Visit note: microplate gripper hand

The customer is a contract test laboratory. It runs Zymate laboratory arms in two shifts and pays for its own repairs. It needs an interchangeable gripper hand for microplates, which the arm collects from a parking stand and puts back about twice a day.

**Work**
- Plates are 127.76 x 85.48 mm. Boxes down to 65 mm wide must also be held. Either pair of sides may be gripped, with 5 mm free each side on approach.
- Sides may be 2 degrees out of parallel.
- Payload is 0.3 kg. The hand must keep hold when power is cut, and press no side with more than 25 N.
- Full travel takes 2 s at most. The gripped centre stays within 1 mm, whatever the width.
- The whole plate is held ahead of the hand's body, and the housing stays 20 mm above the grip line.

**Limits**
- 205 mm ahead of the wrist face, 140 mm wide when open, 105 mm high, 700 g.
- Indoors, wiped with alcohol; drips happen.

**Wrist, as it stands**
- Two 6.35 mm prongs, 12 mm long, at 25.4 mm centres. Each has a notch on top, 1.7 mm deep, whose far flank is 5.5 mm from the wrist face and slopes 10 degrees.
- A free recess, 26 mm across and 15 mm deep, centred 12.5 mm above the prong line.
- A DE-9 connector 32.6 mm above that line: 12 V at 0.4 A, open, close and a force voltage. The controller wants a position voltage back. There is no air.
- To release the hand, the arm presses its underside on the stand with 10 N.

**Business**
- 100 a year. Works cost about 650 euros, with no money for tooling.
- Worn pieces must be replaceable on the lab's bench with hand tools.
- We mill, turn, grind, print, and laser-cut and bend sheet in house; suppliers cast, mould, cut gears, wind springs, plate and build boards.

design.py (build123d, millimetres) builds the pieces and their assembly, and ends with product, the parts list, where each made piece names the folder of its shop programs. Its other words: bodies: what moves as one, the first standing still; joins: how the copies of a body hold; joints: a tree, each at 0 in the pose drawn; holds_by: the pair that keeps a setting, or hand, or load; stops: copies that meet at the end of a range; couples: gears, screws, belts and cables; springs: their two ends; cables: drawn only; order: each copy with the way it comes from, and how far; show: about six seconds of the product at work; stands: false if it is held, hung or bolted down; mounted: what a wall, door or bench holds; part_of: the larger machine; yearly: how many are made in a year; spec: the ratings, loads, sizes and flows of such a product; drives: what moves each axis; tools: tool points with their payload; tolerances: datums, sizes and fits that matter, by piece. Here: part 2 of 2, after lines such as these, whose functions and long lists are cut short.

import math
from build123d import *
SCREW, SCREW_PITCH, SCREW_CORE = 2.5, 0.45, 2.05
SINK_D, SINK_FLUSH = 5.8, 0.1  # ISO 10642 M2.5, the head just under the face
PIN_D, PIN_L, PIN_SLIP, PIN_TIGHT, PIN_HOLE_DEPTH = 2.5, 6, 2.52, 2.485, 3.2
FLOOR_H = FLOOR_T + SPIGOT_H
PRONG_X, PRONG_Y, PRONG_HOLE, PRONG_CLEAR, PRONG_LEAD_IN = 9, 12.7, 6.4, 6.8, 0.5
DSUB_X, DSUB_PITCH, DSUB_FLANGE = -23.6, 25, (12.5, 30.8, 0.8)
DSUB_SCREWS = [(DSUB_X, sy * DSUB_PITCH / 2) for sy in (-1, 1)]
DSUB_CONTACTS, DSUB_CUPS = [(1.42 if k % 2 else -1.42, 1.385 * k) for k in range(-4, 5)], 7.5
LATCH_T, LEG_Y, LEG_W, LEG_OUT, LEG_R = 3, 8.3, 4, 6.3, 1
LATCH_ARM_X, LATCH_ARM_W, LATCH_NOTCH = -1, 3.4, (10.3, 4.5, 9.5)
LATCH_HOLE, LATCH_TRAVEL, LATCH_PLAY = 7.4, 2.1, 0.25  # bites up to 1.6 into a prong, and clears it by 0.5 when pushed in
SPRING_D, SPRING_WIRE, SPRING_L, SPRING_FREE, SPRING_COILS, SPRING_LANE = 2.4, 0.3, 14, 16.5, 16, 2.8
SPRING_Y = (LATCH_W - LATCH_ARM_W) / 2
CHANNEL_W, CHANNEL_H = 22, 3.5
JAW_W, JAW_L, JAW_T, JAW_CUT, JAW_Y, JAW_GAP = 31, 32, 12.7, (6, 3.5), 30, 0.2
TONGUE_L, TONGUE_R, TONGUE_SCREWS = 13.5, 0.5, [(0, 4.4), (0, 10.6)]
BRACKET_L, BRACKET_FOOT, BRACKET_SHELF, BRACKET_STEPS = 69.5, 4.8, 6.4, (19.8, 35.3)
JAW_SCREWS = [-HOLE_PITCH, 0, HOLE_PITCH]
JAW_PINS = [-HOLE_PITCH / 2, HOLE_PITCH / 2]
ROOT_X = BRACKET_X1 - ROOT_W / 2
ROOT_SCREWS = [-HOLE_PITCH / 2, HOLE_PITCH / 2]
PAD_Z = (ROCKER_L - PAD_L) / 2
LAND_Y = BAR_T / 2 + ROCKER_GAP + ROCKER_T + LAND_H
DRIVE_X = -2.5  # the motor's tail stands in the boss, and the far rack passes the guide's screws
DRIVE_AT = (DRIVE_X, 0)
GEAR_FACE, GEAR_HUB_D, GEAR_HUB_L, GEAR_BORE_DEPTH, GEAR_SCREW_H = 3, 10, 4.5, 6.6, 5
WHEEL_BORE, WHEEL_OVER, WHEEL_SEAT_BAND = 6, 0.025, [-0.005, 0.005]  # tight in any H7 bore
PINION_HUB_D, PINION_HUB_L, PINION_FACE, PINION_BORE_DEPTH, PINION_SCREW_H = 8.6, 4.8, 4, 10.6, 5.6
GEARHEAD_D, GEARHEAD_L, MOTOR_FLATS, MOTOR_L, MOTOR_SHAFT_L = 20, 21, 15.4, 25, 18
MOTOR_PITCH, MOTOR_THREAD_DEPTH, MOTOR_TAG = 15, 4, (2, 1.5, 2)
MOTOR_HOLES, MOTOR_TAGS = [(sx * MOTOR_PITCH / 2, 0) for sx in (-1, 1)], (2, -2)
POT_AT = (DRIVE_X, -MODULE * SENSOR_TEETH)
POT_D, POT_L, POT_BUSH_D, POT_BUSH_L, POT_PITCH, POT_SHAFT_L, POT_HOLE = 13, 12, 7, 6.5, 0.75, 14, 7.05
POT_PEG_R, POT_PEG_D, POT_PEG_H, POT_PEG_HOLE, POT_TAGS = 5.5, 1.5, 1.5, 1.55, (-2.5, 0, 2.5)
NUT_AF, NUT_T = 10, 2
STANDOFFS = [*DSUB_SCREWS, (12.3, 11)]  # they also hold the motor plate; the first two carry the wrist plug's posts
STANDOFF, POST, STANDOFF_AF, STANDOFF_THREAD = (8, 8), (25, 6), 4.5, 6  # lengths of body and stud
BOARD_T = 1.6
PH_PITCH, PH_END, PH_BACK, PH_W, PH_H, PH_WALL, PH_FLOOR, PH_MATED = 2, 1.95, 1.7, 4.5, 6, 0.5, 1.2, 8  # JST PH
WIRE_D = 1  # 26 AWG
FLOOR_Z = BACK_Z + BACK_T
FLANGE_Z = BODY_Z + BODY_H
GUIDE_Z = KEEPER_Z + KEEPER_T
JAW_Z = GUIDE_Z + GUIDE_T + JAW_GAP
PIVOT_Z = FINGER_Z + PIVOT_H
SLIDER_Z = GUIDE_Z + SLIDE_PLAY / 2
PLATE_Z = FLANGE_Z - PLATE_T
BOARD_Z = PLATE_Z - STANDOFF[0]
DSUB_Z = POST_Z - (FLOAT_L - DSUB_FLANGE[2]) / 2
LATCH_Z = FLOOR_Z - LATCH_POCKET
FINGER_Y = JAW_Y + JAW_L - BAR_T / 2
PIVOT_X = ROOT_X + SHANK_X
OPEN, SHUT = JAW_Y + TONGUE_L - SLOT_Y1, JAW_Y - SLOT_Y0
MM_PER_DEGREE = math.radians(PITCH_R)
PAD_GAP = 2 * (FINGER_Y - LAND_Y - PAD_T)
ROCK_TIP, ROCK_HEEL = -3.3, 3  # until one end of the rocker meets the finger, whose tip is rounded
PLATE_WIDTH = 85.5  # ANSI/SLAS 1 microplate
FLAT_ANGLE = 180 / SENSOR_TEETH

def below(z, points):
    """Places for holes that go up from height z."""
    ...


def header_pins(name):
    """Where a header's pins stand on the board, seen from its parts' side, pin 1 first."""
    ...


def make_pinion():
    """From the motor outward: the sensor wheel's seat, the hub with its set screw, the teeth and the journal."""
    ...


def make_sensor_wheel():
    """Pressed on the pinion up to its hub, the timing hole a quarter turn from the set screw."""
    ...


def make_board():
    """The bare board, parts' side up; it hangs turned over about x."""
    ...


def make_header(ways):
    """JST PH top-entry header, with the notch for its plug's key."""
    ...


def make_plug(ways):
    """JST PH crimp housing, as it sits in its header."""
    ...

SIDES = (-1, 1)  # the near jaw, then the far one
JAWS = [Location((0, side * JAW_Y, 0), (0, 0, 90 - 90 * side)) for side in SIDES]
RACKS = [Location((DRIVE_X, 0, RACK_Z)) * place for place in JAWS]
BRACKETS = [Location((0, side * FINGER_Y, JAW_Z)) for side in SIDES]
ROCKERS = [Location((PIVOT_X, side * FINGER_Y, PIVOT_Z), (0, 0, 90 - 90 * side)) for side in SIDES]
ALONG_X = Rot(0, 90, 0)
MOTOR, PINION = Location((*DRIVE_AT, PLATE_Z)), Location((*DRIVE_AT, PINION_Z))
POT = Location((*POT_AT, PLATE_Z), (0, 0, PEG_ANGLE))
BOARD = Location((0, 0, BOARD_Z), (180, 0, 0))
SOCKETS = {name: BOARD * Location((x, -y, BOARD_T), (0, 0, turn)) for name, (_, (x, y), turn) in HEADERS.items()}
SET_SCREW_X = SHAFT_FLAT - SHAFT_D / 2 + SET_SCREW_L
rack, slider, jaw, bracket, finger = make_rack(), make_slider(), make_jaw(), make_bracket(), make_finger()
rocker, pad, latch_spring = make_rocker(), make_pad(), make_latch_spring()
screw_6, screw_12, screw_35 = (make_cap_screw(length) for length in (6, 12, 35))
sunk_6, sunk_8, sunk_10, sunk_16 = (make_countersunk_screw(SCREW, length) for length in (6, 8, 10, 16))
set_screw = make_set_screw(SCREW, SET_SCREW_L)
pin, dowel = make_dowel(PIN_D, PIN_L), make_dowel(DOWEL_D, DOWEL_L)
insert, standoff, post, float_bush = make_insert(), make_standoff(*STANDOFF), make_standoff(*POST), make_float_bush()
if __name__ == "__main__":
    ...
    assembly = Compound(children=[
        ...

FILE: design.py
        PINION * make_pinion(),  # Pinion-1
        PINION * make_sensor_wheel(),  # Sensor wheel-1
        PINION * Location((SET_SCREW_X, 0, PINION_SCREW_H)) * ALONG_X * set_screw,  # Pinion screw-1
        *[place * standoff for place in below(PLATE_Z, STANDOFFS)],  # Standoff
        BOARD * make_board(),  # Board-1
        *[place * post for place in below(BOARD_Z - BOARD_T, DSUB_SCREWS)],  # Plug post
        *[place * screw_6 for place in below(BOARD_Z - BOARD_T, STANDOFFS[2:])],  # Board screw
        SOCKETS["J1"] * make_header(6),  # Harness header-1
        SOCKETS["J2"] * make_header(2),  # Motor header-1
        SOCKETS["J3"] * make_header(3),  # Sensor header-1
        SOCKETS["J1"] * make_plug(6),  # Harness plug-1
        SOCKETS["J2"] * make_plug(2),  # Motor plug-1
        SOCKETS["J3"] * make_plug(3),  # Sensor plug-1
        *[place * rack for place in RACKS],  # Rack
        *[place * Location((0, 0, SLIDER_Z)) * slider for place in JAWS],  # Slider
        *[place * Location((0, 0, JAW_Z)) * jaw for place in JAWS],  # Jaw
        *[place * hole * sunk_8 for place in JAWS for hole in below(SLIDER_Z + SINK_FLUSH, TONGUE_SCREWS)],  # Slider screw
        *[place * bracket for place in BRACKETS],  # Bracket
        *[place * Location((x, 0, JAW_T)) * screw_12 for place in BRACKETS for x in JAW_SCREWS],  # Jaw screw
        *[place * Location((x, 0, BRACKET_FOOT + PIN_HOLE_DEPTH - PIN_L)) * pin for place in BRACKETS for x in JAW_PINS],  # Jaw pin
        *[place * Location((ROOT_X, 0, JAW_T)) * finger for place in BRACKETS],  # Finger
        *[place * Location((ROOT_X + x, 0, JAW_T - BRACKET_SHELF), (180, 0, 0)) * screw_12 for place in BRACKETS for x in ROOT_SCREWS],  # Finger screw
        *[place * Location((ROOT_X, 0, JAW_T + PIN_HOLE_DEPTH - PIN_L)) * pin for place in BRACKETS],  # Finger pin
        *[place * rocker for place in ROCKERS],  # Rocker
        *[place * Location((-PIN_L / 2, 0, 0)) * ALONG_X * pin for place in ROCKERS],  # Pivot pin
        *[place * Location((0, -LAND_Y, z), (90, 0, 0)) * pad for place in ROCKERS for z in (-PAD_Z, PAD_Z)],  # Pad
    ])


# ---------------------------------------------------------------- product

def copies(name, first, last=None):
    return [f"{name}-{k}" for k in range(first, (last or first) + 1)]


def made(folder, material, finish):
    return {"folder": folder, "material": material, "finish": finish}


def jaw_body(k):
    """All that moves with the near (1) or the far (2) jaw."""
    return [*(f"{name}-{k}" for name in ("Jaw", "Slider", "Rack", "Bracket", "Finger", "Finger pin")),
            *copies("Jaw screw", 3 * k - 2, 3 * k), *(c for name in ("Slider screw", "Jaw pin", "Finger screw") for c in copies(name, 2 * k - 1, 2 * k))]


def finger_steps(k):
    """Rocker, finger and bracket go together aside, and slide in under the jaw's open end."""
    inward = [0, -SIDES[k - 1], 0]
    return [
        {"group": f"rocker {k}", "steps": [{"put": copies("Rocker", k)}, {"put": copies("Pad", 2 * k - 1, 2 * k), "from": inward, "travel": 10}]},
        {"group": f"finger {k}", "steps": [
            {"put": copies("Finger", k)},
            {"put": copies("Finger pin", k), "from": DOWN, "travel": 10},
            {"put": copies("Bracket", k), "from": DOWN, "travel": 15},
            {"put": copies("Finger screw", 2 * k - 1, 2 * k), "from": DOWN, "travel": 20},
            {"put": [f"@rocker {k}"], "from": inward, "travel": 15},
            {"put": copies("Pivot pin", k), "from": [1, 0, 0], "travel": 12}]},
        {"put": copies("Jaw pin", 2 * k - 1, 2 * k), "from": DOWN, "travel": 10},
        {"put": [f"@finger {k}"], "path": [[0, 0, -5], [0, 20 * SIDES[k - 1], 0]]},
        {"put": copies("Jaw screw", 3 * k - 2, 3 * k), "from": UP, "travel": 20}]


def terminals(name):
    """Where the wires leave a header's plug."""
    return [[x, -y, BOARD_Z - BOARD_T - PH_MATED] for x, y in header_pins(name)]


def lead(d, finish, *way):
    return {"d": d, "finish": finish, "through": [["housing", point, direction] for point, direction in way]}


def harness_core(k, finish):
    """From a cup of the wrist plug, side by side with the others between post and motor, to pin k + 1 of J1."""
    (x, y), end = DSUB_CONTACTS[-1 - k], terminals("J1")[k]
    return lead(WIRE_D, finish, ([DSUB_X + x, y, DSUB_Z + DSUB_CUPS], UP), ([DSUB_X + 5 + 0.8 * k, 9.5 - 0.8 * k, HARNESS_Z], [0.7, 0.7, 0]),
                ([end[0] - 2, end[1] - 5, HARNESS_Z], [0.4, 0.9, 0]), (end, UP))


def standoff_entry(length, stud):
    return {"bought": f"hexagon standoff M2.5 male-female, {length} long, stud {stud}", "finish": "nickel", "material": "brass C360", "threads": [
        {"male": True, "d": SCREW, "pitch": SCREW_PITCH, "from": [0, 0, 0], "to": [0, 0, -stud]},
        {"male": False, "d": SCREW, "pitch": SCREW_PITCH, "from": [0, 0, length], "to": [0, 0, length - STANDOFF_THREAD]}]}


UP, DOWN = [0, 0, 1], [0, 0, -1]
ALUMINIUM, HARD_ALUMINIUM, SATIN, WHITE = "aluminium 6061-T6", "aluminium 7075-T6", "satin aluminium", "#f2f4f4 plastic"
GEARMOTOR = "DC gear motor Pololu 20D x 46L, 12 V, 488:1 spur, 0.35 N m at 25 rpm and 0.3 A"
POTENTIOMETER = "conductive-plastic potentiometer 10 k, 340 degrees, 13 mm, M7 bushing, locating peg"
WRIST_PLUG = "D-sub DE-9 plug, float mount, turned hard-gold contacts 5 A, solder cups"
TAG_X, TAG_Z = DRIVE_X - (MOTOR_FLATS + MOTOR_TAG[0]) / 2, PLATE_Z - GEARHEAD_L - MOTOR_L + MOTOR_TAG[2]
POT_ENDS = [list((POT * Location((x, 0, -POT_L - 3))).position) for x in POT_TAGS]
HARNESS_Z = FLOOR_Z + FLOOR_H + 2.5
GRIP = (PAD_GAP - PLATE_WIDTH) / 2 / MM_PER_DEGREE

product = {
    "name": "Microplate gripper hand",
    "yearly": 100,
    "part_of": "Zymate laboratory robot arm",
    "stands": False,
    "mounted": ["Back plate-1"],
    "pieces": {
        "Flange": made("flange", "acetal (POM)", WHITE),
        "Body": made("body", "acetal (POM)", WHITE),
        "Floor": made("floor", "acetal (POM)", WHITE),
        "Back plate": made("back_plate", "acetal (POM)", WHITE),
        "Hood": made("hood", "acetal (POM)", WHITE),
        "Guide": made("guide", ALUMINIUM, SATIN),
        "Keeper": made("keeper", ALUMINIUM, SATIN),
        "Slider": made("slider", "stainless steel 303", "stainless steel"),
        "Jaw": made("jaw", ALUMINIUM, SATIN),
        "Bracket": made("bracket", HARD_ALUMINIUM, SATIN),
        "Finger": made("finger", HARD_ALUMINIUM, SATIN),
        "Rocker": made("rocker", ALUMINIUM, SATIN),
        "Pad": made("pad", "rubber NBR", "black rubber"),
        "Rack": made("rack", "brass C360", "brass"),
        "Pinion": made("pinion", "stainless steel 303", "stainless steel"),
        "Sensor gear": made("sensor_gear", "brass C360", "brass"),
        "Sensor wheel": made("sensor_wheel", "brass C360", "brass"),
        "Prong socket": made("prong_socket", "phosphor bronze", "bronze"),
        "Motor plate": made("motor_plate", ALUMINIUM, "aluminium"),
        "Latch": made("latch", "stainless steel 304", "stainless steel"),
        "Latch spring": made("latch_spring", "stainless steel 304", "stainless steel"),
        "Board": made("board", "FR4", "green plastic"),
        "Gearmotor": {"bought": GEARMOTOR, "finish": "zinc steel", "grams": 45, "threads": [
            {"male": False, "d": SCREW, "pitch": SCREW_PITCH, "from": [x, y, 0], "to": [x, y, -MOTOR_THREAD_DEPTH]} for x, y in MOTOR_HOLES]},
        "Motor shaft": {"bought": GEARMOTOR, "finish": "steel", "material": "steel C45", "grams": 2},
        "Potentiometer": {"bought": POTENTIOMETER, "finish": "blue plastic", "grams": 8, "threads": [
            {"male": True, "d": POT_BUSH_D, "pitch": POT_PITCH, "from": [0, 0, 0], "to": [0, 0, POT_BUSH_L]}]},
        "Potentiometer shaft": {"bought": POTENTIOMETER, "finish": "stainless steel", "material": "stainless steel 303", "grams": 2},
        "Panel nut": {"bought": "panel nut M7x0.75", "finish": "nickel", "material": "brass C360", "threads": [
            {"male": False, "d": POT_BUSH_D, "pitch": POT_PITCH, "from": [0, 0, 0], "to": [0, 0, NUT_T]}]},
        "Wrist plug": {"bought": WRIST_PLUG, "finish": "nickel", "grams": 7},
        "Float bush": {"bought": WRIST_PLUG, "finish": "nickel", "material": "brass C360"},
        **{f"{use} header": {"bought": f"JST B{ways}B-PH-K header 2 A", "finish": "#ece6d2 plastic", "material": "PA6"}
           for use, ways in (("Harness", 6), ("Motor", 2), ("Sensor", 3))},
        **{f"{use} plug": {"bought": f"JST PHR-{ways} keyed plug 2 A", "finish": "white plastic", "material": "PA6"}
           for use, ways in (("Harness", 6), ("Motor", 2), ("Sensor", 3))},
        **{name: {"bought": "ISO4762 M2.5x12", "finish": "stainless steel"} for name in ("Guide screw", "Jaw screw", "Finger screw")},
        **{name: {"bought": "ISO4762 M2.5x6", "finish": "stainless steel"} for name in ("Plug screw", "Board screw")},
        **{name: {"bought": "ISO10642 M2.5x8", "finish": "stainless steel"} for name in ("Keeper screw", "Slider screw", "Hood screw")},
        **{name: {"bought": "ISO2338 2.5x6"} for name in ("Back pin", "Jaw pin", "Finger pin", "Pivot pin")},
        **{name: {"bought": "ISO4026 M2.5x3"} for name in ("Gear screw", "Pinion screw")},
        "Body screw": {"bought": "ISO4762 M2.5x35", "finish": "stainless steel"},
        "Back screw": {"bought": "ISO10642 M2.5x10", "finish": "stainless steel"},
        "Socket screw": {"bought": "ISO10642 M2.5x16", "finish": "stainless steel"},
        "Motor screw": {"bought": "ISO10642 M2.5x6", "finish": "stainless steel"},
        "Dowel": {"bought": "ISO2338 3x26"},
        "Insert": {"bought": "INSERT M2.5x5"},
        "Standoff": standoff_entry(*STANDOFF),
        "Plug post": standoff_entry(*POST),
    },
    "bodies": {
        "housing": ["Flange-1"],
        "pinion": ["Pinion-1", "Motor shaft-1", "Pinion screw-1", "Sensor wheel-1"],
        "sensor": ["Potentiometer shaft-1", "Sensor gear-1", "Gear screw-1"],
        "near jaw": jaw_body(1),
        "far jaw": jaw_body(2),
        "near rocker": ["Rocker-1", "Pivot pin-1", "Pad-1", "Pad-2"],
        "far rocker": ["Rocker-2", "Pivot pin-2", "Pad-3", "Pad-4"],
        "latch": ["Latch-1"],
    },
    "joins": [
        # The inserts are knurled and set hot
        *[[insert, "Flange-1", "press"] for insert in copies("Insert", 1, 11)],
        *[[insert, "Floor-1", "press"] for insert in copies("Insert", 12, 13)],
        *[[insert, "Flange-1", "press"] for insert in copies("Insert", 14, 15)],
        *[[dowel, "Motor plate-1", "press"] for dowel in copies("Dowel", 1, 2)],
        ["Sensor wheel-1", "Pinion-1", "press"],
        # Nothing is pressed into the thin 7075 bars: these pins slip in, and retaining compound keeps them in their blind holes.
        *[[f"Jaw pin-{k}", f"Jaw-{(k + 1) // 2}", "glue"] for k in range(1, 5)],
        *[[f"Finger pin-{k}", f"Finger-{k}", "glue"] for k in (1, 2)],
        *[[f"Pivot pin-{k}", f"Rocker-{k}", "press"] for k in (1, 2)],
        *[[f"Pad-{k}", f"Rocker-{(k + 1) // 2}", "glue"] for k in range(1, 5)],
        *[[f"{use} header-1", "Board-1", "solder"] for use in ("Harness", "Motor", "Sensor")],
        # Each plug is held by its contacts and a detent, and pulls out by hand
        *[[f"{use} plug-1", f"{use} header-1", "press"] for use in ("Harness", "Motor", "Sensor")],
    ],
    "joints": [
        {"name": "grip", "type": "hinge", "on": "housing", "moves": "pinion", "at": [*DRIVE_AT, PLATE_Z], "axis": UP,
         "range": [OPEN / MM_PER_DEGREE, SHUT / MM_PER_DEGREE]},
        {"name": "sensor", "type": "hinge", "on": "housing", "moves": "sensor", "at": [*POT_AT, FLANGE_Z], "axis": UP},
        *[{"name": f"{which} jaw", "type": "slide", "on": "housing", "moves": f"{which} jaw", "at": [0, side * JAW_Y, GUIDE_Z + CHANNEL_H / 2],
           "axis": [0, -side, 0], "range": [OPEN, SHUT]} for which, side in zip(("near", "far"), SIDES)],
        *[{"name": f"{which} rocker", "type": "hinge", "on": f"{which} jaw", "moves": f"{which} rocker", "at": [PIVOT_X, side * FINGER_Y, PIVOT_Z],
           "axis": [side, 0, 0], "range": [ROCK_TIP, ROCK_HEEL], "holds_by": "load"} for which, side in zip(("near", "far"), SIDES)],
        {"name": "latch", "type": "slide", "on": "housing", "moves": "latch", "at": [PRONG_X, 0, LATCH_Z + LATCH_T / 2], "axis": [-1, 0, 0],
         "range": [0, LATCH_TRAVEL]},
    ],
    "stops": [
        *[{"joint": f"{which} jaw", "at": end, "between": [f"Jaw-{k}", "Guide-1"]} for k, which in ((1, "near"), (2, "far")) for end in (OPEN, SHUT)],
        *[{"joint": f"{which} rocker", "at": end, "between": [f"Rocker-{k}", f"Finger-{k}"]} for k, which in ((1, "near"), (2, "far")) for end in (ROCK_TIP, ROCK_HEEL)],
        *[{"joint": "latch", "at": end, "between": ["Latch-1", "Back plate-1"]} for end in (0, LATCH_TRAVEL)],
    ],
    "couples": [
        {"follows": "near jaw", "drive": "grip", "ratio": MM_PER_DEGREE, "between": ["Rack-1", "Pinion-1"]},
        {"follows": "far jaw", "drive": "grip", "ratio": MM_PER_DEGREE, "between": ["Rack-2", "Pinion-1"]},
        {"follows": "sensor", "drive": "grip", "ratio": -1, "between": ["Sensor gear-1", "Sensor wheel-1"]},
    ],
    "springs": [{"copy": f"Latch spring-{k}", "from": ["housing", [LATCH_ARM_X - SPRING_L, side * SPRING_Y, LATCH_Z + LATCH_T / 2]],
                 "to": ["latch", [LATCH_ARM_X, side * SPRING_Y, LATCH_Z + LATCH_T / 2]]} for k, side in zip((1, 2), SIDES)],
    "drives": [{"joint": "grip", "by": ["Gearmotor-1", "Motor shaft-1"], "rated": 0.35, "peak": 0.35, "speed": 150, "brake": False}],
    "tools": [{"on": "Finger-1", "at": [PIVOT_X, 0, PIVOT_Z], "payload_kg": 0.3}],  # midway between the fingers, which share it
    # Rails: 12 V, 0.3 A from the arm's controller, by the wrist plug and the harness to J1 and the 0.5 A resettable fuse F1;
    #        5 V, 0.5 mA from the regulator U2, for the potentiometer.
    # Motor: H-bridge U1 (3.6 A) by J2 and the red and black leads. The controller's FORCE voltage caps the current, at the
    #        motor's rated 0.3 A at most, which is 0.7 W at a stall. The fuse trips if the bridge fails and the motor takes 1.6 A.
    # Potentiometer: by J3 and three leads, between the span and offset trimmers; its wiper goes back as POSITION.
    # Harness: 12 V, ground, CLOSE, OPEN, FORCE, POSITION, six short cores of 2 A. Both ends stand on the motor plate, so there is no slack.
    # Heat-shrink sleeves relieve all soldered ends and hold the motor's leads on its flat; they are left out
    # Stop: the arm's stop button cuts the 12 V rail, as the controller does before each change of hands. There is no fan.
    "cables": [
        *[harness_core(k, finish) for k, finish in enumerate(("white plastic", "violet plastic", "green plastic", "grey plastic", "black plastic", "red plastic"))],
        *[lead(WIRE_D, finish, ([TAG_X, y, TAG_Z], UP), ([TAG_X, y, FLOOR_Z + 2.5], UP), (end, UP))
          for finish, y, end in zip(("red plastic", "black plastic"), MOTOR_TAGS, terminals("J2"))],
        *[lead(WIRE_D, finish, (tag, DOWN), ([(tag[0] + end[0]) / 2, (tag[1] + end[1]) / 2, HARNESS_Z], [-1, 0, 0]), (end, UP))
          for finish, tag, end in zip(("orange plastic", "yellow plastic", "blue plastic"), POT_ENDS, terminals("J3"))],
    ],
    "order": [
        {"put": ["Flange-1"]},
        {"put": copies("Insert", 1, 4), "from": UP, "travel": 15},
        {"put": copies("Insert", 5, 11), "from": DOWN, "travel": 10},
        {"put": copies("Insert", 14, 15), "from": [-1, 0, 0], "travel": 10},
        {"group": "pinion", "steps": [{"put": ["Pinion-1"]}, {"put": ["Sensor wheel-1"], "from": DOWN, "travel": 10}]},
        {"group": "drive", "steps": [
            {"put": ["Motor plate-1"]},
            {"put": copies("Dowel", 1, 2), "from": UP, "travel": 10},  # down to the anvil
            {"put": ["Gearmotor-1", "Motor shaft-1"], "from": DOWN, "travel": 25},  # run until its flat faces +x
            {"put": copies("Motor screw", 1, 2), "from": UP, "travel": 25},
            {"put": ["Potentiometer-1", "Potentiometer shaft-1"], "from": DOWN, "travel": 25},  # its peg in the plate
            {"put": ["Panel nut-1"], "from": UP, "travel": 20},
            {"put": ["@pinion"], "from": UP, "travel": 20},  # over its rig pin
            {"put": ["Pinion screw-1"], "from": [1, 0, 0], "travel": 20},
            {"put": ["Sensor gear-1"], "from": UP, "travel": 20},  # over the other rig pin; both come out once the screws are tight
            {"put": ["Gear screw-1"], "from": [math.cos(math.radians(FLAT_ANGLE)), math.sin(math.radians(FLAT_ANGLE)), 0], "travel": 20}]},
        {"put": ["@drive"], "from": DOWN, "travel": 35},  # the dowels lead, and nothing meshes
        {"put": copies("Standoff", 1, 3), "from": DOWN, "travel": 60},
        {"put": copies("Rack", 1, 2), "from": UP, "travel": 15},  # greased, in plain view, each head flush with an end of the flange
        {"group": "slide", "steps": [
            {"put": ["Guide-1"]},
            {"put": copies("Slider", 1, 2), "from": DOWN, "travel": 10},  # greased
            {"put": copies("Jaw", 1, 2), "from": UP, "travel": 12},
            {"put": copies("Slider screw", 1, 4), "from": DOWN, "travel": 20},
            {"put": ["Keeper-1"], "from": DOWN, "travel": 10},
            {"put": copies("Keeper screw", 1, 4), "from": DOWN, "travel": 20}]},
        {"put": ["@slide"], "from": UP, "travel": 20},  # on the dowels first; then the lugs' chamfers draw the free sliders into line
        {"put": copies("Guide screw", 1, 4), "from": UP, "travel": 30},
        {"group": "board", "steps": [
            {"put": ["Board-1"]},
            {"put": ["Harness header-1", "Motor header-1", "Sensor header-1"], "from": DOWN, "travel": 10}]},
        {"put": ["@board"], "from": DOWN, "travel": 50},
        {"put": ["Board screw-1"], "from": DOWN, "travel": 45},
        {"put": ["Motor plug-1", "Sensor plug-1"], "from": DOWN, "travel": 40},
        {"put": copies("Plug post", 1, 2), "from": DOWN, "travel": 50},
        {"put": ["Harness plug-1"], "from": DOWN, "travel": 40},
        {"put": ["Wrist plug-1", *copies("Float bush", 1, 2)], "from": DOWN, "travel": 25},
        {"put": copies("Plug screw", 1, 2), "from": DOWN, "travel": 20},
        {"put": ["Body-1"], "from": DOWN, "travel": 55},
        {"group": "back", "steps": [
            {"put": ["Back plate-1"]},
            {"put": copies("Back pin", 1, 2), "from": UP, "travel": 10},
            {"put": ["Latch-1"], "from": UP, "travel": 10},
            {"put": copies("Latch spring", 1, 2), "from": UP, "travel": 10}]},
        {"group": "coupling", "steps": [
            {"put": ["Floor-1"]},
            {"put": copies("Insert", 12, 13), "from": DOWN, "travel": 10},
            {"put": ["Prong socket-1"], "from": UP, "travel": 12},
            {"put": ["@back"], "from": DOWN, "travel": 15},
            {"put": copies("Back screw", 1, 2) + copies("Socket screw", 1, 2), "from": DOWN, "travel": 25}]},
        {"put": ["@coupling"], "from": DOWN, "travel": 35},
        {"put": copies("Body screw", 1, 4), "from": DOWN, "travel": 60},
        *finger_steps(1),
        *finger_steps(2),
        {"put": ["Hood-1"], "from": [-1, 0, 0], "travel": 20},
        {"put": copies("Hood screw", 1, 2), "from": [-1, 0, 0], "travel": 20},
    ],
    "show": [
        {"move": {"latch": LATCH_TRAVEL}, "seconds": 0.4},
        {"move": {"latch": 0}, "seconds": 0.4},
        {"move": {"grip": GRIP, "near rocker": -2, "far rocker": 2}, "seconds": 0.8},
        {"move": {"near rocker": 0, "far rocker": 0}, "seconds": 0.5},
        {"move": {"grip": 0}, "seconds": 0.7},
        {"move": {"grip": (SHUT - 1) / MM_PER_DEGREE}, "seconds": 1.7},
        {"move": {"grip": 0}, "seconds": 1.7},
    ],
    "tolerances": {"Pinion": {"features": [{"at": [(WHEEL_BORE + WHEEL_OVER) / 2, 0, GEAR_FACE / 2], "size": WHEEL_SEAT_BAND}]}},
    "spec": {
        "grams": 635,
        "size": [95, 132, 198],
        "volts": 12,
        "watts": 3.7,
        "work": [{"drive": "grip", "by": "motor", "out": "near jaw", "travel": SHUT - OPEN, "newtons": 30, "rated": 350},
                 {"drive": "latch", "by": "finger", "out": "latch", "travel": LATCH_TRAVEL, "newtons": 10}],  # frees the wedge; in use the parking stand pushes it
        "loads": [{"on": f"Rocker-{k}", "newtons": 18, "way": [0, side, 0], "at": [PIVOT_X, side * (FINGER_Y - LAND_Y), PIVOT_Z]}
                  for k, side in zip((1, 2), SIDES)],
    },
}
